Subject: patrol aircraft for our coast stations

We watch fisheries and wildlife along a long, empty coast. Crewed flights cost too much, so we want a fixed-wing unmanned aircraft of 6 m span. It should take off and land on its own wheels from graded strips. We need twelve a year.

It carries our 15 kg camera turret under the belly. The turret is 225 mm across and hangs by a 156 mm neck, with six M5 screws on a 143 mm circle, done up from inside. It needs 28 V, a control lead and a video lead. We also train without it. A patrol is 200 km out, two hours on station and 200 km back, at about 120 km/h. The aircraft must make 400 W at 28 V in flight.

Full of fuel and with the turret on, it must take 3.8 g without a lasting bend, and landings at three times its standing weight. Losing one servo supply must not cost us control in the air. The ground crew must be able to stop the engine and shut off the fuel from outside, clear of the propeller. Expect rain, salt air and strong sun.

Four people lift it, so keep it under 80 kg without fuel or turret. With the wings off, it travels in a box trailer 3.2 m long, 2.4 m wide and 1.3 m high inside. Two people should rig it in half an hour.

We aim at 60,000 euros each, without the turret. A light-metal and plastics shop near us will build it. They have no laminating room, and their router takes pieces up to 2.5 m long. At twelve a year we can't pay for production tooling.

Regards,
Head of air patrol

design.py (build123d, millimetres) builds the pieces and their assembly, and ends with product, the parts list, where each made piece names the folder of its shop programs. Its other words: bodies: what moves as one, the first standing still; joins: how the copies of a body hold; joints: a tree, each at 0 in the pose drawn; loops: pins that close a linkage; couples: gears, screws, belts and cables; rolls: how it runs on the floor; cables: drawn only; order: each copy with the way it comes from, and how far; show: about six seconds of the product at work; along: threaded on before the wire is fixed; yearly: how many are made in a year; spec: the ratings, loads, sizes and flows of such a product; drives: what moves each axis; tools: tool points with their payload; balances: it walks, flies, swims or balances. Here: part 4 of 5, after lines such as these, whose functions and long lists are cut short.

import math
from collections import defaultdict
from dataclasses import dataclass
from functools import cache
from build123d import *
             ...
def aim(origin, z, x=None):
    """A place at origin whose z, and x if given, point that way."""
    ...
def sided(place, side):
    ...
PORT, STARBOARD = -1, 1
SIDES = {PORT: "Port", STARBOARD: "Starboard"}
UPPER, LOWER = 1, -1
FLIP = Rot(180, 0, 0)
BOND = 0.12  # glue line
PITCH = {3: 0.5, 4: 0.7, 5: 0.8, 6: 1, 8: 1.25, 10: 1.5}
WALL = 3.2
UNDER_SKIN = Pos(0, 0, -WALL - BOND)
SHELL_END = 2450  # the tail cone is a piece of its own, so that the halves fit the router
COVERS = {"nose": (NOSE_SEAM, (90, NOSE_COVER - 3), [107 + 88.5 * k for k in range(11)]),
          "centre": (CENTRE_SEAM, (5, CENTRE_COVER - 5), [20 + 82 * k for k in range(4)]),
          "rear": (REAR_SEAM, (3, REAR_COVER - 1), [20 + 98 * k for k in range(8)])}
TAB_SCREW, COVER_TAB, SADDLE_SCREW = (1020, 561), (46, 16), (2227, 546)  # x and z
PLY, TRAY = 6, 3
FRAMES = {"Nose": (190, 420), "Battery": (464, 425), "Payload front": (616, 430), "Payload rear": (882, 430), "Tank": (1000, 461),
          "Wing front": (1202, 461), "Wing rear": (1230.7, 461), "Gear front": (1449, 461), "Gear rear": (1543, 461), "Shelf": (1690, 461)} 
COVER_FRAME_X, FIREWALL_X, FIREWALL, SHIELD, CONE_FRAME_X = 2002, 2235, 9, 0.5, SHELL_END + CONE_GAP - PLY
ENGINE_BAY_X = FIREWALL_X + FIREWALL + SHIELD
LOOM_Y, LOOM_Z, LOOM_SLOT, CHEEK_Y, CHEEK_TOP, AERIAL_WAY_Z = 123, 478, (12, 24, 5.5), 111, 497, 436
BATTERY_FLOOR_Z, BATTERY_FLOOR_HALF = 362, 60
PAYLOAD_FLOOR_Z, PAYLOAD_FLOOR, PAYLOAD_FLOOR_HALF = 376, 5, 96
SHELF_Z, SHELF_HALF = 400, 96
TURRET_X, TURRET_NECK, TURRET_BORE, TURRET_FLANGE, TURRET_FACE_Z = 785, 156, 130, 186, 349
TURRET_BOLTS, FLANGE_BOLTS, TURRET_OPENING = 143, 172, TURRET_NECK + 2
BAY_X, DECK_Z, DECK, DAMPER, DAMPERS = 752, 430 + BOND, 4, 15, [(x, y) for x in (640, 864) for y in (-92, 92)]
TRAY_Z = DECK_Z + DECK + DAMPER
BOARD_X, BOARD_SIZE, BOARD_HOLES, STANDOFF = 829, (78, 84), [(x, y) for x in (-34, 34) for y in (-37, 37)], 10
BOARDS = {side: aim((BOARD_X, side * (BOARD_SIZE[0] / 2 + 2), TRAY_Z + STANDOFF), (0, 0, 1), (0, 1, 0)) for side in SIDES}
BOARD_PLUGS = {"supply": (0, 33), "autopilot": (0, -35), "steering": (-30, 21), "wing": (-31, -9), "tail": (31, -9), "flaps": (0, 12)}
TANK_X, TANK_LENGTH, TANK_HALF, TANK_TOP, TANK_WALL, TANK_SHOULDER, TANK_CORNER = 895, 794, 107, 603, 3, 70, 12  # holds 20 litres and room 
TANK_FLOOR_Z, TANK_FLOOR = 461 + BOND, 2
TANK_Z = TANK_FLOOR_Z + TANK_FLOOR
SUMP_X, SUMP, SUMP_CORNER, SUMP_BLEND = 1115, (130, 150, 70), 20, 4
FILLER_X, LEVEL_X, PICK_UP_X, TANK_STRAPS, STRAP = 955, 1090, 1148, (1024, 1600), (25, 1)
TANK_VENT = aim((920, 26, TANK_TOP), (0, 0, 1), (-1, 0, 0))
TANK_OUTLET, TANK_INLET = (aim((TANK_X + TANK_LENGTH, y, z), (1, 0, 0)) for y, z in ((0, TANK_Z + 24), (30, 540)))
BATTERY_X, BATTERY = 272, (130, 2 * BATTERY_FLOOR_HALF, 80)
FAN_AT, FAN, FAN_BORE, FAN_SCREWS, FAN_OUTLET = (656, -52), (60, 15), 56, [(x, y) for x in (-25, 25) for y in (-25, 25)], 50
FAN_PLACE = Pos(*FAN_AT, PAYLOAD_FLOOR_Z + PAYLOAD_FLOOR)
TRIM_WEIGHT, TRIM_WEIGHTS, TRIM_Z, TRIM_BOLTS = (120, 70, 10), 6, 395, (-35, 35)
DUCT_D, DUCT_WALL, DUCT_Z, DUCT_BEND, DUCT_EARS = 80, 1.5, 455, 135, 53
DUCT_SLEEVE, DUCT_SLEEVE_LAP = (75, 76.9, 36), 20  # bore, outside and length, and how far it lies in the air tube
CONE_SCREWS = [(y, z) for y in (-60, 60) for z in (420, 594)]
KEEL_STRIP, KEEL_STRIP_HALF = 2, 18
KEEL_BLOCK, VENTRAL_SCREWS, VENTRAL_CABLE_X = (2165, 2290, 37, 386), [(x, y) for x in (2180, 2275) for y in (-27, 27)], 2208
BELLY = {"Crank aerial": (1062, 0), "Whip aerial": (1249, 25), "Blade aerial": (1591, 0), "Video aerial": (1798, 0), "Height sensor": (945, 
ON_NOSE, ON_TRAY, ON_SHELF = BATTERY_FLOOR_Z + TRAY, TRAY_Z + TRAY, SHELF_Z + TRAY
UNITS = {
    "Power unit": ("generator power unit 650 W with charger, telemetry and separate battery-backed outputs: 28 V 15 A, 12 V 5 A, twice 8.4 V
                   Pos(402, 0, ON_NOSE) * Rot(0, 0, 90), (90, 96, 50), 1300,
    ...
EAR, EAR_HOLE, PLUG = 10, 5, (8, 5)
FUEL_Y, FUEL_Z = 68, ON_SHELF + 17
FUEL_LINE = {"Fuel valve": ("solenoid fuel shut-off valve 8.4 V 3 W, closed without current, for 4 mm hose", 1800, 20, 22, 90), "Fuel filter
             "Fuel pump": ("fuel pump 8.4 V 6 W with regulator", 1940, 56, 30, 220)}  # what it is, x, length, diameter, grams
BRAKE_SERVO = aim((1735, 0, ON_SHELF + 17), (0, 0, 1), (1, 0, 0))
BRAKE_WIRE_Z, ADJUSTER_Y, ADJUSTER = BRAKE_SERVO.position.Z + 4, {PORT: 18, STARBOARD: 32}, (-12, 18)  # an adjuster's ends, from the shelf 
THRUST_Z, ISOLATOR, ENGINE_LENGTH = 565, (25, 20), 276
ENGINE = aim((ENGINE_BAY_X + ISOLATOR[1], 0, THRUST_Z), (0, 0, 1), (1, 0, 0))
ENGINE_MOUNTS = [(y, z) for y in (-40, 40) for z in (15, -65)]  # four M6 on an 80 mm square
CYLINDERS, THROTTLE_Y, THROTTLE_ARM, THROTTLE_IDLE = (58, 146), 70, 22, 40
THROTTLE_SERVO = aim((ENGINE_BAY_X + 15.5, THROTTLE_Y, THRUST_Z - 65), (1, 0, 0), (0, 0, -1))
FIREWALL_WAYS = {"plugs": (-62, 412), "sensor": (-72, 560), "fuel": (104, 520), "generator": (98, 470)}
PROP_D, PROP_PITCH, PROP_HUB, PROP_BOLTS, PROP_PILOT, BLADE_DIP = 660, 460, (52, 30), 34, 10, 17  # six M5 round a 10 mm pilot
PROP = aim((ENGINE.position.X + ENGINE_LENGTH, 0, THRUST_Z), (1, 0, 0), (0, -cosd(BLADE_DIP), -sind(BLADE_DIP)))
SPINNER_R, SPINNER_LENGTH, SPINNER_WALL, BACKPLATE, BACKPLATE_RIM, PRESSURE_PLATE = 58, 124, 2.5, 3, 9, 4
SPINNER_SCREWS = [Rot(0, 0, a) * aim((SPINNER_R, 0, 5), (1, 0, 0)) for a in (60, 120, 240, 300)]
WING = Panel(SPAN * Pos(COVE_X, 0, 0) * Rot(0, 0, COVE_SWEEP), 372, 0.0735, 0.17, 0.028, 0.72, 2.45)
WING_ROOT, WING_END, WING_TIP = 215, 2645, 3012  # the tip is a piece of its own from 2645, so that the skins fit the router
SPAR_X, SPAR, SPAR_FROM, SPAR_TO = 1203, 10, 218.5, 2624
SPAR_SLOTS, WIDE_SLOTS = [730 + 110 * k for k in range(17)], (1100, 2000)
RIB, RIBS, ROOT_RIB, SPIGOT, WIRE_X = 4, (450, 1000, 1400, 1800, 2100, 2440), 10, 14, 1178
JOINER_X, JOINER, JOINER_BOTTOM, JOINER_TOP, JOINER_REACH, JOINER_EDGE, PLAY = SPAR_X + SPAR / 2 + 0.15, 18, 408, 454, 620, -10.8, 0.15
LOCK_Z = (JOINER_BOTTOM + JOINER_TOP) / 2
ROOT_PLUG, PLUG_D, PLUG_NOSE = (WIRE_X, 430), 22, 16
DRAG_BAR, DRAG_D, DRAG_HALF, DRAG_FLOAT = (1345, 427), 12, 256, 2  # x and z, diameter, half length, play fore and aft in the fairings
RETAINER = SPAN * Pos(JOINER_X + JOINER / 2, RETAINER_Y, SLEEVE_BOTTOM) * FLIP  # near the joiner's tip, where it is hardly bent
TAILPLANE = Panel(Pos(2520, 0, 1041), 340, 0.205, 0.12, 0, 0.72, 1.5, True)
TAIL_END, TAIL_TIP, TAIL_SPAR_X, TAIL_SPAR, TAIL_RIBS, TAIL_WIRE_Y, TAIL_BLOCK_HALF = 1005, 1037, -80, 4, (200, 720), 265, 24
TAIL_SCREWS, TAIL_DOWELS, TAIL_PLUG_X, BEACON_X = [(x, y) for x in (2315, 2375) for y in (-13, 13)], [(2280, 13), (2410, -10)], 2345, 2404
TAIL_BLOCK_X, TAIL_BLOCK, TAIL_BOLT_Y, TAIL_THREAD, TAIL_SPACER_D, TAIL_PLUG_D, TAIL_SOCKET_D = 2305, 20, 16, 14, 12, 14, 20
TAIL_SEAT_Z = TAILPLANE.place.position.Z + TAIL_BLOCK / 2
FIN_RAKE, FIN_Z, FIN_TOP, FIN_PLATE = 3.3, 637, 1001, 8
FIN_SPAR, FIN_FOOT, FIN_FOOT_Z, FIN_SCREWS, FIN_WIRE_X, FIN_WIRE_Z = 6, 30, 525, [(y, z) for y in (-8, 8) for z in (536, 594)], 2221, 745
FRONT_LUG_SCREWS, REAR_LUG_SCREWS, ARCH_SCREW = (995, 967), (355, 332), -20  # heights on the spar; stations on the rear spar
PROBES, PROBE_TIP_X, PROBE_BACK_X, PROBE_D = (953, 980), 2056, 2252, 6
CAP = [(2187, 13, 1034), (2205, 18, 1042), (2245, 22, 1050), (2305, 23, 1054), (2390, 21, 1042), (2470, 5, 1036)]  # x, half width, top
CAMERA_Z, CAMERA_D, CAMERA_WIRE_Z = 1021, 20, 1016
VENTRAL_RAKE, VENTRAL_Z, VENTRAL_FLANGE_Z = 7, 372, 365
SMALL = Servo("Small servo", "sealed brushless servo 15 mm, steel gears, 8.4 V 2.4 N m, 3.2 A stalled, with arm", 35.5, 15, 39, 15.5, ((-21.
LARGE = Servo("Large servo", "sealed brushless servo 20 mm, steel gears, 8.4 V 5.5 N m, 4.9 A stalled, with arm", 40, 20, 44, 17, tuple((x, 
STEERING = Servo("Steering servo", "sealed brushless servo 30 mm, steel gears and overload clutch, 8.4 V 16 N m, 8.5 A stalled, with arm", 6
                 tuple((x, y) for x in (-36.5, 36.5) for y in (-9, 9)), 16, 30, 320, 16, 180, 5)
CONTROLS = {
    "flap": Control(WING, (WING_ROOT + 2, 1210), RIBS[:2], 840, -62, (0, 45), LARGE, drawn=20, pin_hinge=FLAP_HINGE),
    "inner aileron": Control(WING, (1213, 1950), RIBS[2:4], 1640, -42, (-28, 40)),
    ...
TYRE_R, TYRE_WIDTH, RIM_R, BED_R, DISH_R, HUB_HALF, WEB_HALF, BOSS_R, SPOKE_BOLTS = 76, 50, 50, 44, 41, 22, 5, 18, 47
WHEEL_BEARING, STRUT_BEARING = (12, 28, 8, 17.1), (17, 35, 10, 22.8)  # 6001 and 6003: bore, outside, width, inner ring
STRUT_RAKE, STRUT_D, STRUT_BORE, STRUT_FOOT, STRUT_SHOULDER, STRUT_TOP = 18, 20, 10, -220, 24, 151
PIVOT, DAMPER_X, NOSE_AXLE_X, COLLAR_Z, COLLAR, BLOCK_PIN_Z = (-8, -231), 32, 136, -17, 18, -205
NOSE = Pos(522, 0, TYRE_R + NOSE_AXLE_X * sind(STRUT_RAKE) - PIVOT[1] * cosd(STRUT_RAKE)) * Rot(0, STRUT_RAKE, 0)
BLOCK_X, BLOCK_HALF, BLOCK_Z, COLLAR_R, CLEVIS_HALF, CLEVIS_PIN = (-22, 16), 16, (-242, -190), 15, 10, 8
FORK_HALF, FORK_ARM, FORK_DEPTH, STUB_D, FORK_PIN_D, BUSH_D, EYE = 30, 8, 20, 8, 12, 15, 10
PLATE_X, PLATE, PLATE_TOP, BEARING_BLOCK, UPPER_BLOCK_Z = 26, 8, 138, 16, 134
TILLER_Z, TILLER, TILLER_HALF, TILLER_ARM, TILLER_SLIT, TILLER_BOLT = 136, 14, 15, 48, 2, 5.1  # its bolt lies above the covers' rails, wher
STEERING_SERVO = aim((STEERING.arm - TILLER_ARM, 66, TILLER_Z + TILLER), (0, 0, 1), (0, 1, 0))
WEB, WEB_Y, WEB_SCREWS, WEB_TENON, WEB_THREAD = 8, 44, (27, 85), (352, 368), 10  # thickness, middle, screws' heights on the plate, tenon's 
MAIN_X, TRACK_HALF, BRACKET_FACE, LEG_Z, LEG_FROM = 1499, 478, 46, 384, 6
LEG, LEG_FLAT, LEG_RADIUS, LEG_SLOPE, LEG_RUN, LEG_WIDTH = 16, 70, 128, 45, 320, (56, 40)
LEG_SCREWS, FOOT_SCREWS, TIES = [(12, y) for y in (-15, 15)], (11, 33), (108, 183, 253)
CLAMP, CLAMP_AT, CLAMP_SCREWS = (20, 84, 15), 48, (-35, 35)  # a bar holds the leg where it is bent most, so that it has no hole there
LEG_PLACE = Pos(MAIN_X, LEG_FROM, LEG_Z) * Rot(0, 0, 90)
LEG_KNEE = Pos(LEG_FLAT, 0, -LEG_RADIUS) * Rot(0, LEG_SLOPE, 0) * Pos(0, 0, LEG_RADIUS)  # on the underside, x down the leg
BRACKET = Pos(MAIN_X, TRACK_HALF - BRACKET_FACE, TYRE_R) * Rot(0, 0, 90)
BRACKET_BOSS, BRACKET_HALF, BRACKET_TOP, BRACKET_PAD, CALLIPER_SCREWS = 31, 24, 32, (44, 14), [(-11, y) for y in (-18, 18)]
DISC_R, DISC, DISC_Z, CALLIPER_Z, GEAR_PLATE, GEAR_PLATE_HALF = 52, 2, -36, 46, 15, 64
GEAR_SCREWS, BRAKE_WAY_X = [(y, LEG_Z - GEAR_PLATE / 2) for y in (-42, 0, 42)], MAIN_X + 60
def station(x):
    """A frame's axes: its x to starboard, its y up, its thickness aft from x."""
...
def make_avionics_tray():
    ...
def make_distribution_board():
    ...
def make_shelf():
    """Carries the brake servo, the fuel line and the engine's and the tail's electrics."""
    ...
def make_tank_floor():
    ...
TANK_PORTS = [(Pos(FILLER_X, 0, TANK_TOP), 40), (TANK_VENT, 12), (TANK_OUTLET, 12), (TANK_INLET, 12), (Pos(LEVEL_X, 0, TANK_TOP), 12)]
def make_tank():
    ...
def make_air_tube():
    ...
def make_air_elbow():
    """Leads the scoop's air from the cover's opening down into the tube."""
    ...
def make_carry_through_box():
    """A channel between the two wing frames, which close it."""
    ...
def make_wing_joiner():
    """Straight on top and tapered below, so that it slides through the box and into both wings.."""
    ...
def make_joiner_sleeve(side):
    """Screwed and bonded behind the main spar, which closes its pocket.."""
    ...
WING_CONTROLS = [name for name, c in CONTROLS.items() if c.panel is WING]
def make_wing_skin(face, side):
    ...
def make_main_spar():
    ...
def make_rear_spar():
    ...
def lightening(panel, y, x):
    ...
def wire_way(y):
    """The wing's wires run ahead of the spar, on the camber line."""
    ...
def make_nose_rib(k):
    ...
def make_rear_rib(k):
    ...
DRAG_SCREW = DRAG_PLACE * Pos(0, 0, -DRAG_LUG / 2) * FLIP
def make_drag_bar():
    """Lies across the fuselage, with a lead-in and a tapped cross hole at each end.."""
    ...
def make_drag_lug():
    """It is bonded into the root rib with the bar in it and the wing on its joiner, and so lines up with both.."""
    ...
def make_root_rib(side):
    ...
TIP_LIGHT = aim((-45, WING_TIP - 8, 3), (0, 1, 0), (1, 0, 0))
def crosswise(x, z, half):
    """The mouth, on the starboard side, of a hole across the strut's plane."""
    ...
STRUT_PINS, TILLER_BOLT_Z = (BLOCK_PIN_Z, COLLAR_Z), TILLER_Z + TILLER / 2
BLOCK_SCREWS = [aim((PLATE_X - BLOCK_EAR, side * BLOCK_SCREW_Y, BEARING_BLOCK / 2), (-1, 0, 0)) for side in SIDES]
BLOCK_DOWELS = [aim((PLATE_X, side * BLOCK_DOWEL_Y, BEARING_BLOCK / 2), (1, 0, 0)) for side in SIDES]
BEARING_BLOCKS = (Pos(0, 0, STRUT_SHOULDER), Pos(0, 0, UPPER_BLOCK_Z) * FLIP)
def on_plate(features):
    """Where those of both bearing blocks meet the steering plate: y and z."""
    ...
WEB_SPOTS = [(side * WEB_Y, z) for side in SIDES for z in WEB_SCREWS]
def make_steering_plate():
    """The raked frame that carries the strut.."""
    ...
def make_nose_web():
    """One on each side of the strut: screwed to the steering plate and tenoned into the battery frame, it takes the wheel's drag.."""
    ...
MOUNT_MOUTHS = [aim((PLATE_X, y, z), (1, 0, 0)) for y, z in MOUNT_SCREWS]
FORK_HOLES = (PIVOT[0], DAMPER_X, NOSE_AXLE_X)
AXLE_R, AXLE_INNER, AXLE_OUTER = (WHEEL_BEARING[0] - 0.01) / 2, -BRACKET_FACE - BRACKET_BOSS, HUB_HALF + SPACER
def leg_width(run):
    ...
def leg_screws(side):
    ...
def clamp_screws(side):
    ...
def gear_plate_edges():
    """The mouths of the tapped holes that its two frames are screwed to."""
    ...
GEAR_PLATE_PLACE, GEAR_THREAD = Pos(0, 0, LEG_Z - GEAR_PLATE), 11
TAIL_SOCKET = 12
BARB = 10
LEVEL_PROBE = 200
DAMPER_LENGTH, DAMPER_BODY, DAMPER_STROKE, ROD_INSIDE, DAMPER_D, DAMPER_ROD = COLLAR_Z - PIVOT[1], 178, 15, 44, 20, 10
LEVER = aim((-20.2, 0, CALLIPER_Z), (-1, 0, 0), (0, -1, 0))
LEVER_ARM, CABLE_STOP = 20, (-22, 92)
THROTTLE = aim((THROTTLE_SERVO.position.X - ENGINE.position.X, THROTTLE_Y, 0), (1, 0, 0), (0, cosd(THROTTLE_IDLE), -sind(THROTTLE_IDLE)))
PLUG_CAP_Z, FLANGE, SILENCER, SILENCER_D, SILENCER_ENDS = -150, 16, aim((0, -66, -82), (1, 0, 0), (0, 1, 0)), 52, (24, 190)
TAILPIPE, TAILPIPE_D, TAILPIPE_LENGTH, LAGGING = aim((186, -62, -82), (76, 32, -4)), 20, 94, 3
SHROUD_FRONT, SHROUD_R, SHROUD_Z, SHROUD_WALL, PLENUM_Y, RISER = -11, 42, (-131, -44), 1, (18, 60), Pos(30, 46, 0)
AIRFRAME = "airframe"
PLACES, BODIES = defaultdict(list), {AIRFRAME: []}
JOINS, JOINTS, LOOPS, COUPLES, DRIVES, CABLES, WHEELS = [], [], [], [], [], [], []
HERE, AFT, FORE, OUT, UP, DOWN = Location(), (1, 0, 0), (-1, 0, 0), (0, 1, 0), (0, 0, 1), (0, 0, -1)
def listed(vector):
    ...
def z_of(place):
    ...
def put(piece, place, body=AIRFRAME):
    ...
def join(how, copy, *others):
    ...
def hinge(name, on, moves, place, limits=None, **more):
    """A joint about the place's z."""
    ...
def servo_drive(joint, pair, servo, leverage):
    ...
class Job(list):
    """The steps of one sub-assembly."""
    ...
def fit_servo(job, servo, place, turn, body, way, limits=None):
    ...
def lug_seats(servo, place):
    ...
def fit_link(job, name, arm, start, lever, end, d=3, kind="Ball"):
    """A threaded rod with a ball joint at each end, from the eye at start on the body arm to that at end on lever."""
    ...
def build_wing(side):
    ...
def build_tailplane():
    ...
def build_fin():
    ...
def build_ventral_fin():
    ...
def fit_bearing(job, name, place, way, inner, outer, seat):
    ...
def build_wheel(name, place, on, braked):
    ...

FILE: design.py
def build_nose_bay():
    """The steering head, tied by its two webs to the battery bay."""
    job, blocks, mount, axis, ahead = Job(), Job(), Job(), z_of(NOSE), -Plane(NOSE).x_dir
    plate = job.fit("Steering plate", NOSE * station(PLATE_X))
    job.drive("Pin 4x16", [NOSE * aim((PLATE_X + PLATE, y, z), FORE) for y, z in on_plate(BLOCK_DOWELS)], pressed=[plate], travel=30)
    for k, place in enumerate(NOSE * block for block in BEARING_BLOCKS):
        block = Job()
        fit_bearing(block, "Strut bearing", place, -z_of(place), "strut", AIRFRAME, block.fit("Bearing block", place))
        if k:
            blocks.fit("Strut spacer", NOSE * Pos(0, 0, STRUT_SHOULDER + STRUT_BEARING[2]), axis, 30, "strut")
        blocks.mount(f"bearing block {k + 1}", block, axis if k else None, 30)
    job.mount("strut bearings", blocks, ahead, 60)
    job.drive("Screw M5x16", [NOSE * block * screw for block in BEARING_BLOCKS for screw in BLOCK_SCREWS])
    mount.fit("Steering servo mount", NOSE)
    pair = fit_servo(mount, STEERING, NOSE * STEERING_SERVO, 90, "steering servo", axis)
    mount.drive("Screw M3x10", lug_seats(STEERING, NOSE * STEERING_SERVO))
    job.mount("steering servo", mount, ahead, 80)
    job.drive("Screw M5x20", [NOSE * mouth * Pos(0, 0, PLATE) for mouth in MOUNT_MOUTHS], washer=5)
    webs = [job.fit("Nose web", Pos(0, side * WEB_Y, 0), ahead, 80) for side in SIDES]
    job.drive("Screw M4x16", [NOSE * aim((PLATE_X + PLATE, y, z), AFT) for y, z in WEB_SPOTS])
    bay, frames = build_bay("Nose", "Battery floor", BATTERY_FLOOR_Z, "Battery")
    job.mount("battery bay", bay, FORE, 30)
    join("glue", frames[1], *webs)
    servo_drive("steering", pair, STEERING, TILLER_ARM / STEERING.arm)  # 26 N m, against 22 N m that the loaded tyre's grip gives on its trail of 160 mm
    return job, [plate, *frames]


def fit_nose_gear(work):
    job, axis, z = Job(), z_of(NOSE), PIVOT[1]

    def across_fork(x, y=0, side=STARBOARD, height=z):
        return sided(NOSE * crosswise(x, height, y), side)

    hinge("steering", AIRFRAME, "strut", NOSE, (-30, 30))
    block = job.fit("Nose block", NOSE, body="strut")
    job.drive("Pivot bush", [across_fork(PIVOT[0], BLOCK_HALF, side) for side in SIDES], "strut", pressed=[block])
    strut = job.fit("Nose strut", NOSE, axis, 60, "strut")
    collar = job.fit("Damper collar", NOSE, axis, 200, "strut")
    for height, piece in zip(STRUT_PINS, (block, collar)):
        job.drive("Pin 5x30", [across_fork(0, -COLLAR_R, height=height)], "strut", pressed=[piece, strut])
    job.fit("Fork pin", across_fork(PIVOT[0]), OUT, 100, "fork")
    foot = NOSE * Pos(DAMPER_X, 0, z)
    damper = [put("Damper body", foot, "damper"), put("Damper rod", foot, "damper rod")]
    job.step(damper, Plane(NOSE).x_dir, 40)
    job.drive("Pin 8x20", [across_fork(DAMPER_X, -CLEVIS_HALF, height=COLLAR_Z)], "strut", pressed=[collar])
    job.fit("Fork pin", across_fork(DAMPER_X), OUT, 100, "fork")
    job.drive("Damper spacer", [across_fork(DAMPER_X, EYE / 2 + 0.1, side) for side in SIDES], "fork")
    job.fit("Fork arm", NOSE * Pos(0, -FORK_HALF - FORK_ARM / 2, z), (0, -1, 0), 40, "fork")
    job.fit("Nose axle", across_fork(NOSE_AXLE_X), OUT, 100, "fork")
    job.fit("Wheel spacer", across_fork(NOSE_AXLE_X, -FORK_HALF), OUT, 100, "fork")
    hinge("suspension", "strut", "fork", across_fork(PIVOT[0]) * FLIP, (0, 21.5), holds_by=damper)  # at rest the gas holds it fully out
    job.mount("nose wheel", build_wheel("nose wheel", across_fork(NOSE_AXLE_X), "fork", False), OUT, 100)
    job.fit("Wheel spacer", across_fork(NOSE_AXLE_X, HUB_HALF), OUT, 40, "fork")
    job.fit("Fork arm", NOSE * Pos(0, FORK_HALF + FORK_ARM / 2, z), OUT, 40, "fork")
    job.drive("Button screw M5x12", [across_fork(x, FORK_HALF + FORK_ARM, side) for x in FORK_HOLES for side in SIDES], "fork", washer=5)
    hinge("damper", "fork", "damper", across_fork(DAMPER_X))
    JOINTS.append({"name": "damper stroke", "type": "slide", "on": "damper", "moves": "damper rod", "at": listed(foot.position), "axis": listed(axis), "range": [-DAMPER_STROKE, 0]})
    LOOPS.append({"between": ["damper rod", "strut"], "at": listed(across_fork(DAMPER_X, height=COLLAR_Z).position), "axis": list(OUT)})

    work.mount("nose leg", job, -axis, 200)
    work.fit("Tiller spacer", NOSE * Pos(0, 0, UPPER_BLOCK_Z), axis, 60, "strut")
    work.fit("Tiller", NOSE, axis, 60, "strut")
    work.drive("Screw M5x40", [across_fork(0, TILLER_HALF, PORT, TILLER_BOLT_Z)], "strut", washer=5, travel=50)
    work.drive("Lock nut M5", [across_fork(0, TILLER_HALF, STARBOARD, TILLER_BOLT_Z)], "strut", washer=5, travel=12)
    eye = NOSE * STEERING_SERVO * Rot(0, 0, 90) * Pos(STEERING.arm, 0, 0)
    fit_link(work, "steering", "steering servo", eye, "strut", NOSE * Pos(-TILLER_ARM, 0, TILLER_Z + TILLER), STEERING.thread, "Steering ball")


def fit_main_gear(work, side):
    job, hand, bracket, knee = Job(), SIDES[side].lower(), sided(BRACKET, side), sided(LEG_PLACE * LEG_KNEE, side)
    wheel, out, lever = sided(BRACKET * aim((BRACKET_FACE, 0, 0), AFT, UP), side), (0, side, 0), f"{hand} brake lever"
    leg = job.fit("Main leg", sided(LEG_PLACE, side))
    job.fit("Axle bracket", bracket, -z_of(knee), 60)
    job.drive("Screw M6x30", [knee * Pos(LEG_RUN - s, 0, LEG) for s in FOOT_SCREWS], washer=6)
    job.fit("Main axle", wheel, out)
    job.drive("Lock nut M10", [wheel * Pos(0, 0, AXLE_INNER) * FLIP], washer=10, travel=20)
    job.mount(f"{hand} wheel", build_wheel(f"{hand} wheel", wheel, AIRFRAME, True), out, 100)
    job.fit("Wheel spacer", wheel * Pos(0, 0, HUB_HALF), out, 40)
    job.drive("Lock nut M10", [wheel * Pos(0, 0, AXLE_OUTER)])
    halves = [put("Calliper", bracket), put("Calliper lever", sided(BRACKET * LEVER, side), lever)]
    job.step(halves, UP, 70)
    job.drive("Screw M5x16", [bracket * Pos(x, y, BRACKET_TOP + 6) for x, y in CALLIPER_SCREWS], travel=25)
    hinge(lever, AIRFRAME, lever, aim(sided(BRACKET * LEVER, side).position, (0, -1, 0)), (0, BRAKE_PULL * LARGE.arm / LEVER_ARM))
    work.mount(f"{hand} leg", job, out, 200)
    work.drive("Screw M6x30", leg_screws(side), washer=6, travel=120)
    work.fit("Leg clamp", sided(LEG_PLACE, side) * Pos(CLAMP_AT, 0, LEG), UP, 120)
    work.drive("Screw M6x45", clamp_screws(side), washer=6, travel=120)
    for k, run in enumerate(TIES):
        join("tie", work.fit(f"Cable tie {k + 1}", sided(LEG_PLACE * LEG_KNEE * aim((run, -2.3, LEG / 2), AFT, OUT), side), in_place="tied"), leg)
    return lever


def fit_unit(job, name):
    job.fit(name, UNITS[name][1], UP, 200)
    job.drive("Screw M3x6", [hole * Pos(0, 0, TRAY) for hole in unit_holes(name)])


def build_bay(first, floor, z, last):
    """Two frames on the tabs of a floor."""
    job = Job()
    plate = job.fit(floor, Pos(0, 0, z))
    return job, [job.fit(f"{name} frame", station(FRAMES[name][0]), way, 30, glued=[plate]) for name, way in ((first, FORE), (last, AFT))]


def build_payload_bay():
    job, frames = build_bay("Payload front", "Payload floor", PAYLOAD_FLOOR_Z, "Payload rear")
    job.fit("Fan duct", HERE, DOWN, 40, glued=["Payload floor-1"])
    return job, frames


def build_gear_bay():
    job, frames = Job(), []
    job.fit("Gear plate", GEAR_PLATE_PLACE)
    for name, way in (("Gear front", FORE), ("Gear rear", AFT)):
        place = station(FRAMES[name][0])
        frames.append(job.fit(f"{name} frame", place, way, 30))
        for piece, y, z in (("Plate grommet", 0, AERIAL_WAY_Z), ("Loom grommet", -LOOM_Y, LOOM_Z), ("Loom grommet", LOOM_Y, LOOM_Z)):
            job.fit(piece, place * Pos(y, z), way, 30)
    job.drive("Screw M5x16", [mouth * Pos(0, 0, PLY) for mouth in gear_plate_edges()], washer=5)
    return job, frames


def build_aft_bay():
    job, keel = Job(), Job()
    shelf = job.fit("Shelf", Pos(0, 0, SHELF_Z))
    frames = [job.fit("Shelf frame", station(FRAMES["Shelf"][0]), FORE, 30, glued=[shelf]), job.fit("Cover frame", station(COVER_FRAME_X), AFT, 30, glued=[shelf])]
    job.drive("Wood insert", [aim((COVER_FRAME_X, y, DUCT_Z), FORE) for y in (-DUCT_EARS, DUCT_EARS)], travel=20)
    tube = job.fit("Air tube", aim((COVER_FRAME_X + 0.5, 0, DUCT_Z), AFT), AFT, 30, glued=frames[1:])
    firewall = job.fit("Firewall", station(FIREWALL_X), AFT, 30, glued=[tube])
    job.fit("Heat shield", station(FIREWALL_X + FIREWALL), AFT, 30, glued=[firewall])
    job.fit("Duct sleeve", aim((ENGINE_BAY_X - DUCT_SLEEVE_LAP, 0, DUCT_Z), AFT), AFT, 30, glued=[tube])
    block = keel.fit("Keel block", HERE)
    keel.drive("Insert M5", [Pos(x, y, KEEL_BLOCK[3]) for x, y in VENTRAL_SCREWS], pressed=[block], travel=20)
    job.mount("keel", keel, DOWN, 40)
    pair = fit_servo(job, SMALL, THROTTLE_SERVO, 90 - THROTTLE_IDLE, "throttle servo", AFT)
    job.drive("Screw M3x20", lug_seats(SMALL, THROTTLE_SERVO), travel=30)
    job.drive("Lock nut M3", [hole * Pos(0, 0, -FIREWALL - SHIELD) * FLIP for hole in lug_holes(SMALL, THROTTLE_SERVO)], washer=3, travel=40)
    job.drive("Firewall grommet", [station(FIREWALL_X) * Pos(y, z) for y, z in FIREWALL_WAYS.values()], travel=30)
    servo_drive("throttle", pair, SMALL, THROTTLE_ARM / SMALL.arm)
    return job, [*frames, firewall, block]


def build_half(side):
    job, hand = Job(), SIDES[side]
    half = job.fit(f"{hand} fuselage half", HERE)
    for cover, (seam, _, _) in COVERS.items():
        strip = Job()
        rail = strip.fit(f"{hand} {cover} rail", seam)
        strip.drive("Insert M3", [seam * place for place in rail_holes(cover, side)], pressed=[rail], travel=20)
        job.mount(f"{hand} {cover} rail", strip, (0, -side, 0), 160)
        join("glue", rail, half)
        job.drive("Button screw M3x8", rail_screws(cover, side), travel=20)
    return job, half


def build_fuselage():
    job, port = build_half(PORT)
    saddle = side_screw(SADDLE_SCREW, PORT)
    job.fit("Tie saddle", saddle * UNDER_SKIN, -z_of(saddle), 30)
    job.drive("Button screw M3x8", [saddle], travel=20)
    wing_box, cone = Job(), Job()
    box = wing_box.fit("Carry-through box", station(FRAMES["Wing front"][0] + PLY + 0.1))
    wing_frames = [wing_box.fit(f"{name} frame", station(FRAMES[name][0]), way, 30, glued=[box]) for name, way in (("Wing front", FORE), ("Wing rear", AFT))]
    ring = cone.fit("Cone frame", station(CONE_FRAME_X))
    cone.drive("Wood insert", [station(CONE_FRAME_X + PLY) * Pos(y, z) for y, z in CONE_SCREWS], travel=20)
    bays = {"nose bay": build_nose_bay(), "payload bay": build_payload_bay(), "wing box": (wing_box, wing_frames),
            "gear bay": build_gear_bay(), "aft bay": build_aft_bay(), "cone ring": (cone, [ring])}
    frames = [job.fit(f"Keel strip {k + 1}", HERE, UP, 20) for k in range(len(KEEL_BAYS))]
    frames += [job.fit("Tank frame", station(FRAMES["Tank"][0]), OUT, 300), job.fit("Fin arch", ARCH, OUT, 300)]
    for name, (bay, bonded) in bays.items():
        job.mount(name, bay, OUT, 300)
        frames += bonded
    side, starboard = build_half(STARBOARD)
    for name in ("Master switch", "Stop switch"):
        side.fit(name, side_place(name), -z_of(side_place(name)), 160)
        side.drive("Thin nut M6", [side_place(name)], washer=6, travel=20)
    side.drive("Fuel coupling", [side_place("Fuel coupling")], travel=40)
    side.drive("Thin nut M8", [side_place("Fuel coupling") * Pos(0, 0, -WALL - 0.1) * FLIP], washer=8, travel=30)
    ledge = Job()
    frame = ledge.fit("Engine hatch frame", HERE)
    ledge.drive("Insert M3", [place * UNDER_SKIN for place in engine_hatch_screws()], pressed=[frame], travel=20)
    side.mount("engine hatch frame", ledge, (0, -1, 0), 160)
    join("glue", frame, starboard)
    job.mount("starboard side", side, OUT, 300)
    join("glue", port, starboard, *frames)
    join("glue", starboard, *frames)
    return job, (port, starboard)


def fit_engine(work):
    job = Job()
    parts = [put("Engine", ENGINE), put("Crankshaft", PROP, "propeller"), put("Throttle lever", ENGINE * THROTTLE, "throttle"), put("Engine shroud", ENGINE)]
    job.step(parts)
    for piece, place in (("Silencer lagging", SILENCER), ("Tailpipe lagging", TAILPIPE)):
        join("tie", job.fit(piece, ENGINE * place, in_place="tied"), parts[0])
    job.drive("Engine isolator", [ENGINE * aim((0, y, z), FORE) for y, z in ENGINE_MOUNTS])
    work.mount("engine", job, AFT, 320)
    work.drive("Screw M6x20", [aim((FIREWALL_X, y, THRUST_Z + z), FORE) for y, z in ENGINE_MOUNTS], washer=6, travel=300)
    hinge("propeller", AIRFRAME, "propeller", PROP * FLIP)  # the engine is timed to run clockwise, seen from behind, so that the blades push
    hinge("throttle", AIRFRAME, "throttle", ENGINE * THROTTLE, (0, 2 * THROTTLE_IDLE))
    DRIVES.append({"joint": "propeller", "by": parts[:2], "rated": 9, "peak": 10, "speed": 42000})
    fit_link(work, "throttle", "throttle servo", THROTTLE_SERVO * Rot(0, 0, 90 - THROTTLE_IDLE) * Pos(SMALL.arm, 0, 0), "throttle", ENGINE * THROTTLE * Pos(THROTTLE_ARM, 0, 0))


def fit_propeller(work):
    work.fit("Tail cone", HERE, AFT, 160)
    work.drive("Screw M4x10", [station(SHELL_END + CONE_FLANGE) * Pos(y, z) for y, z in CONE_SCREWS], travel=120)
    z = 0
    for piece, thickness in (("Backplate", BACKPLATE), ("Propeller", PROP_HUB[1]), ("Pressure plate", PRESSURE_PLATE)):
        work.fit(piece, PROP * Pos(0, 0, z), AFT, 80, "propeller")
        z += thickness
    work.drive("Screw M5x50", [PROP * Pos(x, y, z) for x, y in circle_of(PROP_BOLTS, 6)], "propeller")
    work.fit("Spinner", PROP, AFT, 140, "propeller")
    work.drive("Button screw M3x8", [PROP * place for place in SPINNER_SCREWS], "propeller", travel=20)


def fit_wing_roots(work, halves):
    """The fairings are bonded last: the joiner and the drag bar place them."""
    work.fit("Wing joiner", station(JOINER_X), OUT, 900)
    work.drive("Screw M6x25", [aim((FRAMES["Wing rear"][0] + PLY, 0, LOCK_Z), AFT)], washer=6)
    work.fit("Drag bar", aim((DRAG_BAR[0], 0, DRAG_BAR[1]), OUT, DOWN), OUT, 450)
    for (side, hand), half in zip(SIDES.items(), halves):
        job = Job()
        fairing = job.fit(f"{hand} root fairing", sided(WING.place, side))
        job.fit("Wing socket", sided(root_place(*ROOT_PLUG), side), (0, side, 0), 40, glued=[fairing])
        work.mount(f"{hand} root fairing", job, (0, side, 0), 540)
        join("glue", fairing, half)


def fit_tank(work):
    floor = work.fit("Tank floor", Pos(0, 0, TANK_FLOOR_Z), UP, 200, glued=[f"{name} frame-1" for name, (x, _) in FRAMES.items() if x > TANK_X])
    job = Job()
    tank = job.fit("Tank", HERE)
    for piece, (place, _) in zip(("Filler cap", "Breather valve", "Tank outlet", "Tank inlet", "Fuel level probe"), TANK_PORTS):
        job.drive(piece, [place], pressed=[tank], travel=LEVEL_PROBE + 10)
    work.mount("tank", job, UP, 260)
    for x in TANK_STRAPS:
        join("tie", work.fit("Tank strap", station(x), in_place="tied"), tank, floor)


def fit_trim_weights(work):
    x, thickness = FRAMES["Nose"][0], TRIM_WEIGHT[2]
    for k in range(TRIM_WEIGHTS):
        work.fit("Trim weight", station(x - (k + 1) * thickness) * Pos(0, TRIM_Z), UP, 120)
    work.drive("Screw M6x80", [aim((x + PLY, y, TRIM_Z), AFT) for y in TRIM_BOLTS], washer=6, travel=90)
    work.drive("Lock nut M6", [aim((x - TRIM_WEIGHTS * thickness, y, TRIM_Z), FORE) for y in TRIM_BOLTS], washer=6, travel=20)


def fit_brake_servo(work, levers):
    """It pulls both wires by one clamp; each sheath stands on an adjuster in the shelf frame."""
    x = FRAMES["Shelf"][0]
    for y in ADJUSTER_Y.values():
        job, seat = Job(), aim((x, y, BRAKE_WIRE_Z), AFT)
        job.fit("Cable adjuster", seat)
        job.fit("Thin nut M6", seat * FLIP, AFT, 30)
        work.mount(f"adjuster at {y}", job, FORE, 30)
        work.drive("Thin nut M6", [seat * Pos(0, 0, PLY)], travel=16)
    pair = fit_servo(work, LARGE, BRAKE_SERVO, 90, "brake", UP, (0, BRAKE_PULL))
    work.drive("Screw M3x6", lug_seats(LARGE, BRAKE_SERVO))
    work.drive("Wire clamp", [BRAKE_SERVO * Pos(0, LARGE.arm, 0)], "brake")
    servo_drive("brake", pair, LARGE, 1)
    COUPLES.extend({"follows": lever, "drive": "brake", "ratio": LARGE.arm / LEVER_ARM, "cable": True} for lever in levers)


def fit_avionics(work):
    battery = work.fit("Battery", Pos(BATTERY_X, 0, ON_NOSE), UP, 200)
    join("tie", work.fit("Battery strap", station(BATTERY_X) * Pos(0, BATTERY_FLOOR_Z + (TRAY + BATTERY[2]) / 2), in_place="tied"), battery, "Battery floor-1")
    fit_unit(work, "Power unit")
    work.fit("Turret ring", Pos(TURRET_X, 0, TURRET_FACE_Z + TURRET_DROP), UP, 200)
    work.drive("Screw M5x10", [Pos(TURRET_X + x, y, TURRET_FACE_Z + TURRET_DROP + 5) for x, y in circle_of(FLANGE_BOLTS, 6)])
    work.fit("Blanking plate", Pos(TURRET_X, 0, TURRET_FACE_Z - 2), DOWN, 40)
    work.drive("Button screw M4x10", [Pos(TURRET_X + x, y, TURRET_FACE_Z - 2) * FLIP for x, y in circle_of(TURRET_BOLTS, 6)])
    fit_unit(work, "Payload socket")
    work.fit("Fan", FAN_PLACE, UP, 200)
    work.drive("Screw M4x20", [FAN_PLACE * Pos(x, y, FAN[1]) for x, y in FAN_SCREWS])
    work.fit("Deck", Pos(0, 0, DECK_Z), UP, 100, glued=["Payload front frame-1", "Payload rear frame-1"])
    work.drive("Tray damper", [Pos(x, y, DECK_Z + DECK) for x, y in DAMPERS])
    job = Job()
    tray = job.fit("Avionics tray", Pos(0, 0, TRAY_Z))
    for board in BOARDS.values():
        for x, y in BOARD_HOLES:
            job.fit("Standoff", board * Pos(x, y, -STANDOFF), DOWN, 20, pressed=[tray])
        job.fit("Distribution board", board, UP, 40)
        job.drive("Screw M3x6", [board * Pos(x, y, 1.6) for x, y in BOARD_HOLES])
    for name in TRAY_UNITS:
        fit_unit(job, name)
    work.mount("avionics", job, UP, 100)
    work.drive("Screw M4x10", [Pos(x, y, ON_TRAY) for x, y in DAMPERS])


def fit_cover_tabs(work, cover):
    for side, hand in SIDES.items():
        job = Job()
        tab = job.fit(f"{hand} cover tab", HERE)
        job.drive("Insert M3", [side_screw(TAB_SCREW, side) * UNDER_SKIN], pressed=[tab], travel=20)
        work.mount(f"{hand} cover tab", job, (0, -side, 0), 40)
        join("glue", tab, cover)


def build_aircraft():
    work, halves = build_fuselage()
    for name, (_, y) in BELLY.items():
        work.drive(name, [belly_place(name)], travel=30)
        work.drive("Thin nut M6", [belly_place(name) * Pos(0, 0, -WALL - (BOND + KEEL_STRIP) * (y == 0) - 0.1) * FLIP], washer=6, travel=20)
    fin, root = build_fin()
    work.mount("fin", fin, UP, 160)
    join("glue", root, *halves)
    work.drive("Button screw M5x12", [ARCH * Pos(0, ARCH_SCREW, PLY)], washer=5)
    work.drive("Screw M5x16", [aim((ENGINE_BAY_X, y, z), AFT) for y, z in FIN_SCREWS], washer=5)
    work.mount("tailplane", build_tailplane(), UP, 80)
    work.drive("Screw M5x50", [Pos(x, y, TAIL_SEAT_Z) for x, y in TAIL_SCREWS], washer=5)
    work.mount("ventral fin", build_ventral_fin(), DOWN, 60)
    work.drive("Screw M5x20", [Pos(x, y, VENTRAL_FLANGE_Z) * FLIP for x, y in VENTRAL_SCREWS])
    fit_nose_gear(work)
    levers = [fit_main_gear(work, side) for side in SIDES]
    fit_engine(work)
    fit_brake_servo(work, levers)
    for name in SHELF_UNITS:
        fit_unit(work, name)
    for name, (_, x, *_) in FUEL_LINE.items():
        work.fit(name, Pos(x, FUEL_Y, ON_SHELF), UP, 200)
        work.drive("Screw M3x6", [hole * Pos(0, 0, TRAY) for hole in fuel_holes(name)])
    work.fit("Air elbow", HERE, (-0.5, 0, 1), 260)
    work.drive("Screw M4x10", [aim((COVER_FRAME_X - 4, y, DUCT_Z), FORE) for y in (-DUCT_EARS, DUCT_EARS)], travel=20)
    fit_wing_roots(work, halves)
    fit_tank(work)
    fit_trim_weights(work)
    fit_avionics(work)
    for side, hand in SIDES.items():
        work.mount(f"{hand} wing", build_wing(side), (0, side, 0), 450)
        work.drive("Button screw M6x20", [sided(RETAINER, side)])
        work.drive("Screw M5x16", [sided(DRAG_SCREW, side)])
    fit_propeller(work)
    work.fit("Engine hatch", HERE, OUT, 60)
    work.drive("Button screw M3x8", engine_hatch_screws(), travel=20)
    for cover, (seam, _, _) in COVERS.items():
        job = Job()
        lid = job.fit(f"{cover.capitalize()} cover", seam)
        if cover == "rear":
            job.fit("Scoop", SCOOP_AXES, UP, glued=[lid])
        if cover == "nose":
            fit_cover_tabs(job, lid)
        work.mount(f"{cover} cover", job, z_of(seam) if cover == "nose" else UP, 220)
        work.drive("Button screw M3x8", [place for side in SIDES for place in cover_screws(cover, side)], travel=20)
    work.drive("Button screw M3x8", [side_screw(TAB_SCREW, side) for side in SIDES], travel=20)
    return work


WASHERS = {3: (3.2, 7, 0.5), 5: (5.3, 10, 1), 6: (6.4, 12, 1.6), 8: (8.4, 16, 1.6), 10: (10.5, 25, 4)}
BRAKE_PULL = 16
BEACON = TAILPLANE.place * Pos(BEACON_X - TAILPLANE.place.position.X, 0, TAILPLANE.height(BEACON_X - TAILPLANE.place.position.X, 0, UPPER) + 0.5)
CAMERA = aim((CAP[0][0], 0, CAMERA_Z), FORE)
ORDER = build_aircraft()

# ---- Wiring and hoses
# Fuel hoses are FKM, with an ear clamp on each barb; leads are tied to the frames and sleeved where they cross a spar; clamps, ties and sleeves are left out
def cable(d, *points, finish="black rubber", ends=(AIRFRAME, AIRFRAME)):
    """Straight runs between the points, with each corner rounded at four diameters or more."""
    points = [Vector(p) for p in points]
    runs = [b - a for a, b in zip(points, points[1:])]
    through = [(points[0], runs[0])]
    for k, (u, v) in enumerate(zip(runs, runs[1:])):
        room = min(u.length * (0.9 if k == 0 else 0.48), v.length * (0.9 if k == len(runs) - 2 else 0.48))
        reach = min(room, max(4 * d * tand(u.get_angle(v) / 2), 10))
        through += [(points[k + 1] - u.normalized() * reach, u), (points[k + 1] + v.normalized() * reach, v)]
    through.append((points[-1], runs[-1]))
    bodies = [ends[0], *[AIRFRAME] * (len(through) - 2), ends[1]]
    CABLES.append({"d": d, "finish": finish, "through": [[body, listed(p), listed(way.normalized())] for body, (p, way) in zip(bodies, through)]})


def spot(place, x=0, y=0, z=0):
    return (place * Pos(x, y, z)).position


def rising(plug, z):
    """A lead that leaves a plug upward: that of a unit, or of the board on that side."""
    owner, name = plug
    if owner in BOARDS:
        start = spot(BOARDS[owner], *BOARD_PLUGS[name], 10)
    else:
        _, place, (_, _, height), _, plugs = UNITS[owner]
        start = spot(place, *plugs[name], height + PLUG[1])
    return [start, (start.X, start.Y, z)]


def falling(plug, z):
    return rising(plug, z)[::-1]


def servo_lead(name, side):
    """The last run of a lead to the bottom of a control surface's servo."""
    c = CONTROLS[name]
    height = c.panel.wall + max(4 + c.servo.width / 2, c.ledge + 2)
    return [spot(sided(c.panel.place * bay_place(c) * Pos(0, -c.way * (c.servo.depth + back), height), side)) for back in (20, 0)]


def lay_nose_wiring():
    power, socket = "Power unit", "Payload socket"
    cable(7, (BATTERY_X + 50, 0, ON_NOSE + BATTERY[2] + PLUG[1]), (BATTERY_X + 50, 0, 484), *falling((power, "battery"), 484))
    for side, hand in SIDES.items():
        cable(8, *rising((power, f"{hand.lower()} rail"), 556), *falling((side, "supply"), 556), finish="red rubber")
        cable(5, *rising(("Autopilot", f"{hand.lower()} board"), 540), *falling((side, "autopilot"), 540), finish="grey rubber")
    cable(4, *rising((power, "avionics"), 530), *falling(("Autopilot", "supply"), 530))
    cable(3, *rising((STARBOARD, "flaps"), 486), *falling((PORT, "flaps"), 486), finish="red rubber")  # feeds the port flap
    for name, radio in (("command", "Command radio"), ("video", "Video radio")):
        cable(3, *rising((power, name), 522), *falling((radio, "supply"), 522))
        cable(3, *rising(("Autopilot", name), 498), *falling((radio, "data"), 498))
    for d, start, x, high, low, end in ((4, (power, "payload"), 690, 514, 411, "supply"), (3, ("Autopilot", "payload"), 698, 508, 417, "control"), (3, ("Video radio", "payload"), 706, 500, 423, "video")):
        cable(d, *rising(start, high), (x, 114, high), (x, 114, low), *falling((socket, end), low))
    cable(2, *rising((power, "fan"), 490), (560, -114, 490), (704, -114, 490), (704, -114, 390), spot(FAN_PLACE, 48, -20, 9), spot(FAN_PLACE, FAN[0] / 2, -20, 9))
    cable(3, *rising((power, "master"), 450), (410, 78, 450), spot(side_place("Master switch"), z=-48), spot(side_place("Master switch"), z=-18))
    cable(3, *rising(("Autopilot", "gnss"), 498), *falling(("GNSS receiver", "data"), 498))
    bottom = NOSE * STEERING_SERVO * Pos(STEERING.offset, STEERING.width / 2, 8 - STEERING.depth)
    cable(4, *rising((PORT, "steering"), 568), (520, 82, 568), spot(bottom, y=20), spot(bottom))


def lay_aerial_leads():
    def down(unit, plug, y, z):
        return [*rising((unit, plug), z), (884, y, z), (884, y, 446), (915, y, 446)]

    def stud(name):
        return spot(belly_place(name), z=-13.5)

    cable(3, *down("Autopilot", "height", 8, 510), stud("Height sensor"))
    cable(3, *down("Command radio", "spare", -76, 505), (975, -40, 400), (1025, -40, 400), stud("Crank aerial"))
    cable(3, *down("Command radio", "aerial", -70, 497), (975, -34, 390), (1150, -34, 383), (1262, -34, 383), (1275, 0, 383), stud("Whip aerial"))
    cable(3, *down("Video radio", "spare", 76, 505), (975, 34, 390), (1150, 34, 383), (1260, 40, 383), (1420, 2.5, AERIAL_WAY_Z), (1580, 2.5, AERIAL_WAY_Z), stud("Blade aerial"))
    cable(3, *down("Video radio", "aerial", 70, 497), (975, 44, 390), (1150, 46, 383), (1260, 48, 383), (1420, -2.5, AERIAL_WAY_Z), (1600, -2.5, AERIAL_WAY_Z),
          (1660, -30, 438), (1730, -30, 438), (1800, -20, 438), (1812, -10, 400), stud("Video aerial"))


def lay_wing_wiring(side):
    root = sided(root_place(*ROOT_PLUG), side)
    x, z = ROOT_PLUG
    cable(8, *rising((side, "wing"), 510), (875, side * 113, 510), (x, side * 113, 496), (x, side * 113, z), spot(root, z=-24))

    def along(y, lane):
        ahead, height, _ = wire_way(y)
        return spot(sided(WING.place * Pos(ahead + lane[0], y, height + lane[1]), side))

    for name, slot, lane in zip(WING_CONTROLS, (SPAR_SLOTS[0], SPAR_SLOTS[7], SPAR_SLOTS[13]), ((3.4, 0), (0, 3.4), (0, -3.4))):
        crossing = [spot(sided(WING.place * Pos(lightening(WING, slot, spar_in_wing(SPAR_X, slot))[0] + dx, slot + dx, lightening(WING, slot, spar_in_wing(SPAR_X, slot))[1]), side)) for dx in (-25, 18)]
        cable(3, spot(root, z=24), spot(root, z=50), *(along(y, lane) for y in RIBS if y < slot - 50), *crossing, *servo_lead(name, side))
    light = sided(WING.place * TIP_LIGHT, side)
    cable(2, spot(root, z=24), spot(root, z=50), *(along(y, (-3, 0)) for y in (*RIBS, WING_END)), spot(light, z=-90), spot(light, z=-14))


def along_wall(side, lane):
    """Beside the tank, through the slots in the frames' cheeks."""
    return [(x, side * LOOM_Y, LOOM_Z + lane) for x in (960, FRAMES["Shelf"][0] + 40)]

def lay_tail_wiring():
    junction, lane = "Tail junction", 4.5
    for side, hand in SIDES.items():
        cable(8, *rising((side, "tail"), 526), (868, side * LOOM_Y, 526), *along_wall(side, lane), *falling((junction, f"{hand.lower()} loom"), LOOM_Z + lane))
    x, y, z = BRAKE_SERVO.position
    cable(3, *rising((junction, "brake"), 455), (1806, -12, 455), (1806, -12, z - 34), (x + LARGE.offset + LARGE.length / 2, -4, z - 34))
    bottom = THROTTLE_SERVO * Pos(SMALL.offset, 0, -SMALL.depth)
    cable(3, *rising((junction, "throttle"), 508), (1975, -80, 508), (2040, -80, 508), (2110, 70, 520), spot(bottom, z=-30), spot(bottom))

    def up_the_fin(plug, y, z):
        return [*rising((junction, plug), z), (1985, -95 - y, z), (2060, -95 - y, z), (2170, y, 560), (FIN_WIRE_X, y, 580)]

    cable(5, *up_the_fin("fin", -3, 496), (FIN_WIRE_X, -3, 650), (FIN_WIRE_X - 14, -3, FIN_WIRE_Z), (TAIL_PLUG_X - 30, -3, FIN_WIRE_Z), (TAIL_PLUG_X, 0, 900), (TAIL_PLUG_X, 0, FIN_TOP - 16))
    cable(3, *up_the_fin("rudder", 2, 488), (FIN_WIRE_X, 2, FIN_WIRE_Z), (2300, 2, FIN_WIRE_Z), *servo_lead("rudder", PORT))
    cable(3, *rising((junction, "ventral"), 440), (2060, -80, 440), (2170, -50, 402), (VENTRAL_CABLE_X, 0, 402), (VENTRAL_CABLE_X, 0, 335), (2290, 0, 272), *servo_lead("ventral rudder", STARBOARD))
    for plug, z, way in zip(("static", "pitot"), PROBES, (-1, 1)):
        y, low, back, wall = LOOM_Y + 2 * way, FIN_WIRE_Z + 4 * way, PROBE_BACK_X + 27 + 5 * way, [Vector(p) + Vector(0, 2 * way, 0) for p in along_wall(STARBOARD, -1.5)]
        cable(3, *rising(("Autopilot", plug), 518), (868, y, 518), *wall, (1800, y - 8, 488), (1960, 62 + 2 * way, 560), (2060, 62 + 2 * way, 560), (2170, 9 * way, 566),
              (FIN_WIRE_X - 2, 9 * way, 586), (FIN_WIRE_X - 2, 9 * way, low - 70), (FIN_WIRE_X - 4, 0, low), (back, 0, low), (back, 0, z), (PROBE_BACK_X, 0, z), finish="blue silicone")
    top, level = (TAIL_PLUG_X, 0, FIN_TOP + FIN_PLATE + TAIL_SOCKET), TAILPLANE.place.position.Z
    for side in SIDES:
        cable(3, top, (TAIL_PLUG_X, 0, level), (TAIL_PLUG_X, side * 50, level),
              *(spot(TAILPLANE.place, TAIL_SPAR_X + x, side * y) for x, y in ((-24, TAIL_RIBS[0] - 25), (-24, TAIL_WIRE_Y - 24), (18, TAIL_WIRE_Y + 12))), *servo_lead("elevator", side))
    stud = spot(BEACON, -4, 0, -4.5)
    cable(2, top, (TAIL_PLUG_X, 0, stud.Z), stud)
    cable(2, (TAIL_PLUG_X - TAIL_SOCKET_D / 2, 0, CAMERA_WIRE_Z), (spot(CAMERA, z=-22).X, 0, CAMERA_WIRE_Z))


def lay_engine_wiring():
    unit, (y, z), lane = "Engine controller", FIREWALL_WAYS["generator"], -6
    back = along_wall(STARBOARD, lane)[::-1]
    cable(5, spot(ENGINE, 218, 40), spot(ENGINE, 218, 62, -6), (2440, 84, 510), (2330, y, z), (1960, y + 8, z), (1790, LOOM_Y, LOOM_Z - 22), *back, (640, LOOM_Y, 500), (540, LOOM_Y - 6, 500),
          *falling(("Power unit", "generator"), 500), finish="red silicone")
    cable(4, *rising(("Power unit", "engine"), 498), (560, -LOOM_Y, 498), *along_wall(PORT, -2), *falling((unit, "supply"), LOOM_Z - 2))
    cable(3, *rising(("Autopilot", "engine"), 516), (868, -LOOM_Y, 516), *(Vector(p) - Vector(0, 2, 0) for p in along_wall(PORT, lane)), *falling((unit, "data"), LOOM_Z + lane))
    cable(3, *rising((unit, "ignition"), 450), *falling(("Ignition unit", "supply"), 450))
    cable(3, *rising((unit, "stop switch"), LOOM_Z + lane), *((x, 2 - LOOM_Y, LOOM_Z + lane) for x in (FRAMES["Shelf"][0] + 30, 960)), (560, 2 - LOOM_Y, 484),
          (480, -80, 455), (455, 60, 455), *(spot(side_place("Stop switch"), z=z) for z in (-36, -18)))
    for plug, name in (("valve", "Fuel valve"), ("pump", "Fuel pump")):
        _, x, _, d, _ = FUEL_LINE[name]
        cable(3, *rising((unit, plug), 456), (x, FUEL_Y, 456), (x, FUEL_Y, FUEL_Z + d / 2 + 5))
    over = TANK_TOP + 4
    cable(2, (LEVEL_X + 7, 0, over + 1), (1180, 0, over), (1720, 0, over), (1740, 7, 500), *falling((unit, "level"), 462))
    for plug, x, way in zip(("front head", "rear head"), CYLINDERS, (-1, 1)):
        cable(2, *rising((unit, plug), 440 + 2 * way), (1875, 46 + 2 * way, 442), (1975, 94 + 2 * way, 452), (2200, y + 2 * way, z - 5), (2275, y + 2 * way, z - 5),
              spot(ENGINE, x, 76, SHROUD_Z[0] - 6), spot(ENGINE, x, 9, SHROUD_Z[0] - 6), finish="green silicone")


def lay_engine_lines():
    unit = "Ignition unit"
    y, z = FIREWALL_WAYS["sensor"]
    cable(3, *rising((unit, "sensor"), 512), (1960, -104, 506), (2040, -104, 506), (2200, y, z), (2290, y, z), spot(ENGINE, 40, -34))
    y, z = FIREWALL_WAYS["plugs"]
    for plug, x, lane in (("front plug", CYLINDERS[0], 3), ("rear plug", CYLINDERS[1], -3)):
        cable(5, *rising((unit, plug), 458), (1870, -106, 458 + lane), (2030, -106, 440 + lane), (2190, y + lane, z), (2275, y + lane, z),
              spot(ENGINE, x - 4, -40, PLUG_CAP_Z + 4), spot(ENGINE, x, -9, PLUG_CAP_Z + 4), finish="red silicone")
    barbs = [(x + k * (length / 2 + BARB), FUEL_Y, FUEL_Z) for _, x, length, _, _ in FUEL_LINE.values() for k in (-1, 1)]
    y, z = FIREWALL_WAYS["fuel"]
    hoses = [(spot(TANK_OUTLET, z=12), spot(TANK_OUTLET, z=34), (barbs[0][0] - 24, FUEL_Y, FUEL_Z), barbs[0]), barbs[1:3], barbs[3:5],
             (barbs[5], (1990, FUEL_Y, FUEL_Z), (2030, 92, 445), (2170, y, z), (2275, y, z), spot(ENGINE, 38, 72, -42), spot(ENGINE, 38, 72, -15)),
             (spot(TANK_OUTLET, z=-7), spot(TANK_OUTLET, z=-40), (1580, 0, TANK_Z + 10), (PICK_UP_X, 0, TANK_Z + 10), (PICK_UP_X, 0, TANK_Z - SUMP[2] + 6)),  # the pick-up, through both necks into the sump
             (spot(TANK_INLET, z=12), spot(TANK_INLET, z=44), spot(side_place("Fuel coupling"), z=-60), spot(side_place("Fuel coupling"), z=-24))]
    for points in hoses:
        cable(7, *points, finish="yellow rubber")
    vent, nipple = spot(TANK_VENT, 13, 0, 7), spot(belly_place("Vent nipple"), z=-12)
    cable(5, vent, (884, vent.Y, vent.Z), (884, vent.Y, 446), (nipple.X, nipple.Y, 446), nipple, finish="yellow rubber")


def lay_brake_cable(side):
    """The sheath from the adjuster to the calliper's stop, and the wire in it from the servo's arm to the lever."""
    knee, (stop, top), x, y = LEG_PLACE * LEG_KNEE, CABLE_STOP, FRAMES["Shelf"][0], ADJUSTER_Y[side]
    outside = [(BRAKE_WAY_X, 42, 404), (BRAKE_WAY_X, 74, 392), (BRAKE_WAY_X, 150, 392), *(spot(knee, run, -leg_width(run) / 2 - 2.3, LEG / 2) for run in (TIES[0] - 40, TIES[-1] + 4)),
               spot(BRACKET, stop - 42, -LEVER_ARM - 16, top + 44), spot(BRACKET, stop, -LEVER_ARM, top + 40), spot(BRACKET, stop, -LEVER_ARM, top), spot(BRACKET, stop, -LEVER_ARM, CALLIPER_Z + 4)]
    *sheath, lever = [(x - 60, y, BRAKE_WIRE_Z), *((p[0], side * p[1], p[2]) for p in map(tuple, outside))]
    cable(4, (x + ADJUSTER[0] + 5, y, BRAKE_WIRE_Z), *sheath)
    cable(1.5, (BRAKE_SERVO.position.X - 4, LARGE.arm, BRAKE_WIRE_Z), (x + ADJUSTER[1] + 8, y, BRAKE_WIRE_Z), *sheath[:-1], lever, finish="steel", ends=("brake", f"{SIDES[side].lower()} brake lever"))


lay_nose_wiring()
lay_aerial_leads()
lay_tail_wiring()
lay_engine_wiring()
lay_engine_lines()
for hand in SIDES:
    lay_wing_wiring(hand)
    lay_brake_cable(hand)


def copies(piece, part):
    return [place * Compound(part.solids()) for place in PLACES[piece]]


def made(piece, material, finish, **more):
    return {"folder": piece.lower().replace(" ", "_").replace("-", "_"), "material": material, "finish": finish, **more}


def thread(male, d, start, end):
    return {"male": male, "d": d, "pitch": PITCH[d], "from": listed(start), "to": listed(end)}


def bought(name, material, finish, grams, *threads, **more):
    return {"bought": name, "material": material, "finish": finish, "grams": grams, **({"threads": list(threads)} if threads else {}), **more}


SKIN, FRAME, SURFACE = ("PC", "white plastic"), ("plywood", "birch"), ("cedar", "white paint")
FAIRED, NYLON = ("PA12", "white plastic"), ("PA12", "grey plastic")
LIGHT, STRONG = ("aluminium 6061-T6", "aluminium"), ("aluminium 7075-T6", "aluminium")
TOUGH = ("alloy steel 42CrMo4", "blackened steel")
ENGINE_NAME = "petrol aero motor, two-stroke in-line twin 100 cc 7 kW, with carburettor, silencer, cooling shroud, head thermocouples and 650 W generator"
BALL_NAME, STEERING_BALL_NAME = "ball joint M3, stud and socket", "steel ball joint M5, stud and socket"
DAMPER_NAME, CALLIPER_NAME = "oleo-pneumatic damper 10/20, stroke 15, 1000 N out rising to 3200 N in, with bump stop", "cable-operated disc brake calliper with return spring"


def flaps(angle):
    return {"port flap": angle, "starboard flap": angle}


def elevators(angle):
    return {"port elevator": angle, "starboard elevator": angle}


def rudders(angle):
    return {"rudder": angle, "ventral rudder": angle, "steering": angle}


def ailerons(rising):
    """Those of one side go up and the others down, the inner ones less far; 0 is neutral."""
    return {f"{hand.lower()} {name} aileron": share * (-20 if side == rising else 15) * abs(rising) for side, hand in SIDES.items() for name, share in (("inner", 0.8), ("outer", 1))}


if __name__ == "__main__":
    assembly = Compound(children=[
        *copies("Port fuselage half", make_fuselage_half(PORT)),  # Port fuselage half
        *copies("Starboard fuselage half", make_fuselage_half(STARBOARD)),  # Starboard fuselage half
        *copies("Nose cover", make_nose_cover()),  # Nose cover
        *copies("Centre cover", make_centre_cover()),  # Centre cover
        *copies("Rear cover", make_rear_cover()),  # Rear cover
        *copies("Port nose rail", make_rail("nose", PORT)),  # Port nose rail
        *copies("Port centre rail", make_rail("centre", PORT)),  # Port centre rail
        *copies("Port rear rail", make_rail("rear", PORT)),  # Port rear rail
        *copies("Starboard nose rail", make_rail("nose", STARBOARD)),  # Starboard nose rail
        *copies("Starboard centre rail", make_rail("centre", STARBOARD)),  # Starboard centre rail
        *copies("Starboard rear rail", make_rail("rear", STARBOARD)),  # Starboard rear rail
        *copies("Port cover tab", make_cover_tab(PORT)),  # Port cover tab
        *copies("Starboard cover tab", make_cover_tab(STARBOARD)),  # Starboard cover tab
        *copies("Scoop", make_scoop()),  # Scoop
        *copies("Tail cone", make_tail_cone()),  # Tail cone
        *copies("Engine hatch", make_engine_hatch()),  # Engine hatch
        *copies("Engine hatch frame", make_engine_hatch_frame()),  # Engine hatch frame
        *copies("Nose frame", make_frame("Nose")),  # Nose frame
        *copies("Battery frame", make_frame("Battery")),  # Battery frame
        *copies("Payload front frame", make_frame("Payload front")),  # Payload front frame
        *copies("Payload rear frame", make_frame("Payload rear")),  # Payload rear frame
        *copies("Tank frame", make_frame("Tank")),  # Tank frame
        *copies("Wing front frame", make_frame("Wing front")),  # Wing front frame
        *copies("Wing rear frame", make_frame("Wing rear")),  # Wing rear frame
        *copies("Gear front frame", make_frame("Gear front")),  # Gear front frame
        *copies("Gear rear frame", make_frame("Gear rear")),  # Gear rear frame
        *copies("Shelf frame", make_frame("Shelf")),  # Shelf frame
        *copies("Cover frame", make_cover_frame()),  # Cover frame
        *copies("Firewall", make_firewall()),  # Firewall
        *copies("Fin arch", make_fin_arch()),  # Fin arch
        *copies("Cone frame", make_cone_frame()),  # Cone frame
        *copies("Steering plate", make_steering_plate()),  # Steering plate
        *copies("Nose web", make_nose_web()),  # Nose web
        *copies("Trim weight", make_trim_weight()),  # Trim weight
        *copies("Heat shield", make_heat_shield()),  # Heat shield
        *copies("Keel block", make_keel_block()),  # Keel block
        *copies("Keel strip 1", make_keel_strip(0)),  # Keel strip 1
        *copies("Keel strip 2", make_keel_strip(1)),  # Keel strip 2
        *copies("Keel strip 3", make_keel_strip(2)),  # Keel strip 3
        *copies("Keel strip 4", make_keel_strip(3)),  # Keel strip 4
        *copies("Keel strip 5", make_keel_strip(4)),  # Keel strip 5
        *copies("Keel strip 6", make_keel_strip(5)),  # Keel strip 6
        *copies("Keel strip 7", make_keel_strip(6)),  # Keel strip 7
        *copies("Air elbow", make_air_elbow()),  # Air elbow
        *copies("Fan duct", make_fan_duct()),  # Fan duct
        *copies("Battery floor", make_battery_floor()),  # Battery floor
        *copies("Payload floor", make_payload_floor()),  # Payload floor
        *copies("Deck", make_deck()),  # Deck
        *copies("Avionics tray", make_avionics_tray()),  # Avionics tray
        *copies("Shelf", make_shelf()),  # Shelf
        *copies("Tank floor", make_tank_floor()),  # Tank floor
        *copies("Blanking plate", make_blanking_plate()),  # Blanking plate
        *copies("Turret ring", make_turret_ring()),  # Turret ring
        *copies("Air tube", make_air_tube()),  # Air tube
        *copies("Carry-through box", make_carry_through_box()),  # Carry-through box
        *copies("Distribution board", make_distribution_board()),  # Distribution board
        *copies("Tank", make_tank()),  # Tank
        *copies("Wing joiner", make_wing_joiner()),  # Wing joiner
        *copies("Drag bar", make_drag_bar()),  # Drag bar
        *copies("Drag lug", make_drag_lug()),  # Drag lug
        *copies("Main spar", make_main_spar()),  # Main spar
        *copies("Rear spar", make_rear_spar()),  # Rear spar
        *copies("Nose rib 1", make_nose_rib(0)),  # Nose rib 1
        *copies("Rear rib 1", make_rear_rib(0)),  # Rear rib 1
        *copies("Nose rib 2", make_nose_rib(1)),  # Nose rib 2
        *copies("Rear rib 2", make_rear_rib(1)),  # Rear rib 2
        *copies("Nose rib 3", make_nose_rib(2)),  # Nose rib 3
        *copies("Rear rib 3", make_rear_rib(2)),  # Rear rib 3
        *copies("Nose rib 4", make_nose_rib(3)),  # Nose rib 4
        *copies("Rear rib 4", make_rear_rib(3)),  # Rear rib 4
        *copies("Nose rib 5", make_nose_rib(4)),  # Nose rib 5
        *copies("Rear rib 5", make_rear_rib(4)),  # Rear rib 5
        *copies("Nose rib 6", make_nose_rib(5)),  # Nose rib 6
        *copies("Rear rib 6", make_rear_rib(5)),  # Rear rib 6
        *copies("Port upper wing skin", make_wing_skin(UPPER, PORT)),  # Port upper wing skin
        *copies("Port lower wing skin", make_wing_skin(LOWER, PORT)),  # Port lower wing skin
        *copies("Port joiner sleeve", make_joiner_sleeve(PORT)),  # Port joiner sleeve
        *copies("Port root rib", make_root_rib(PORT)),  # Port root rib
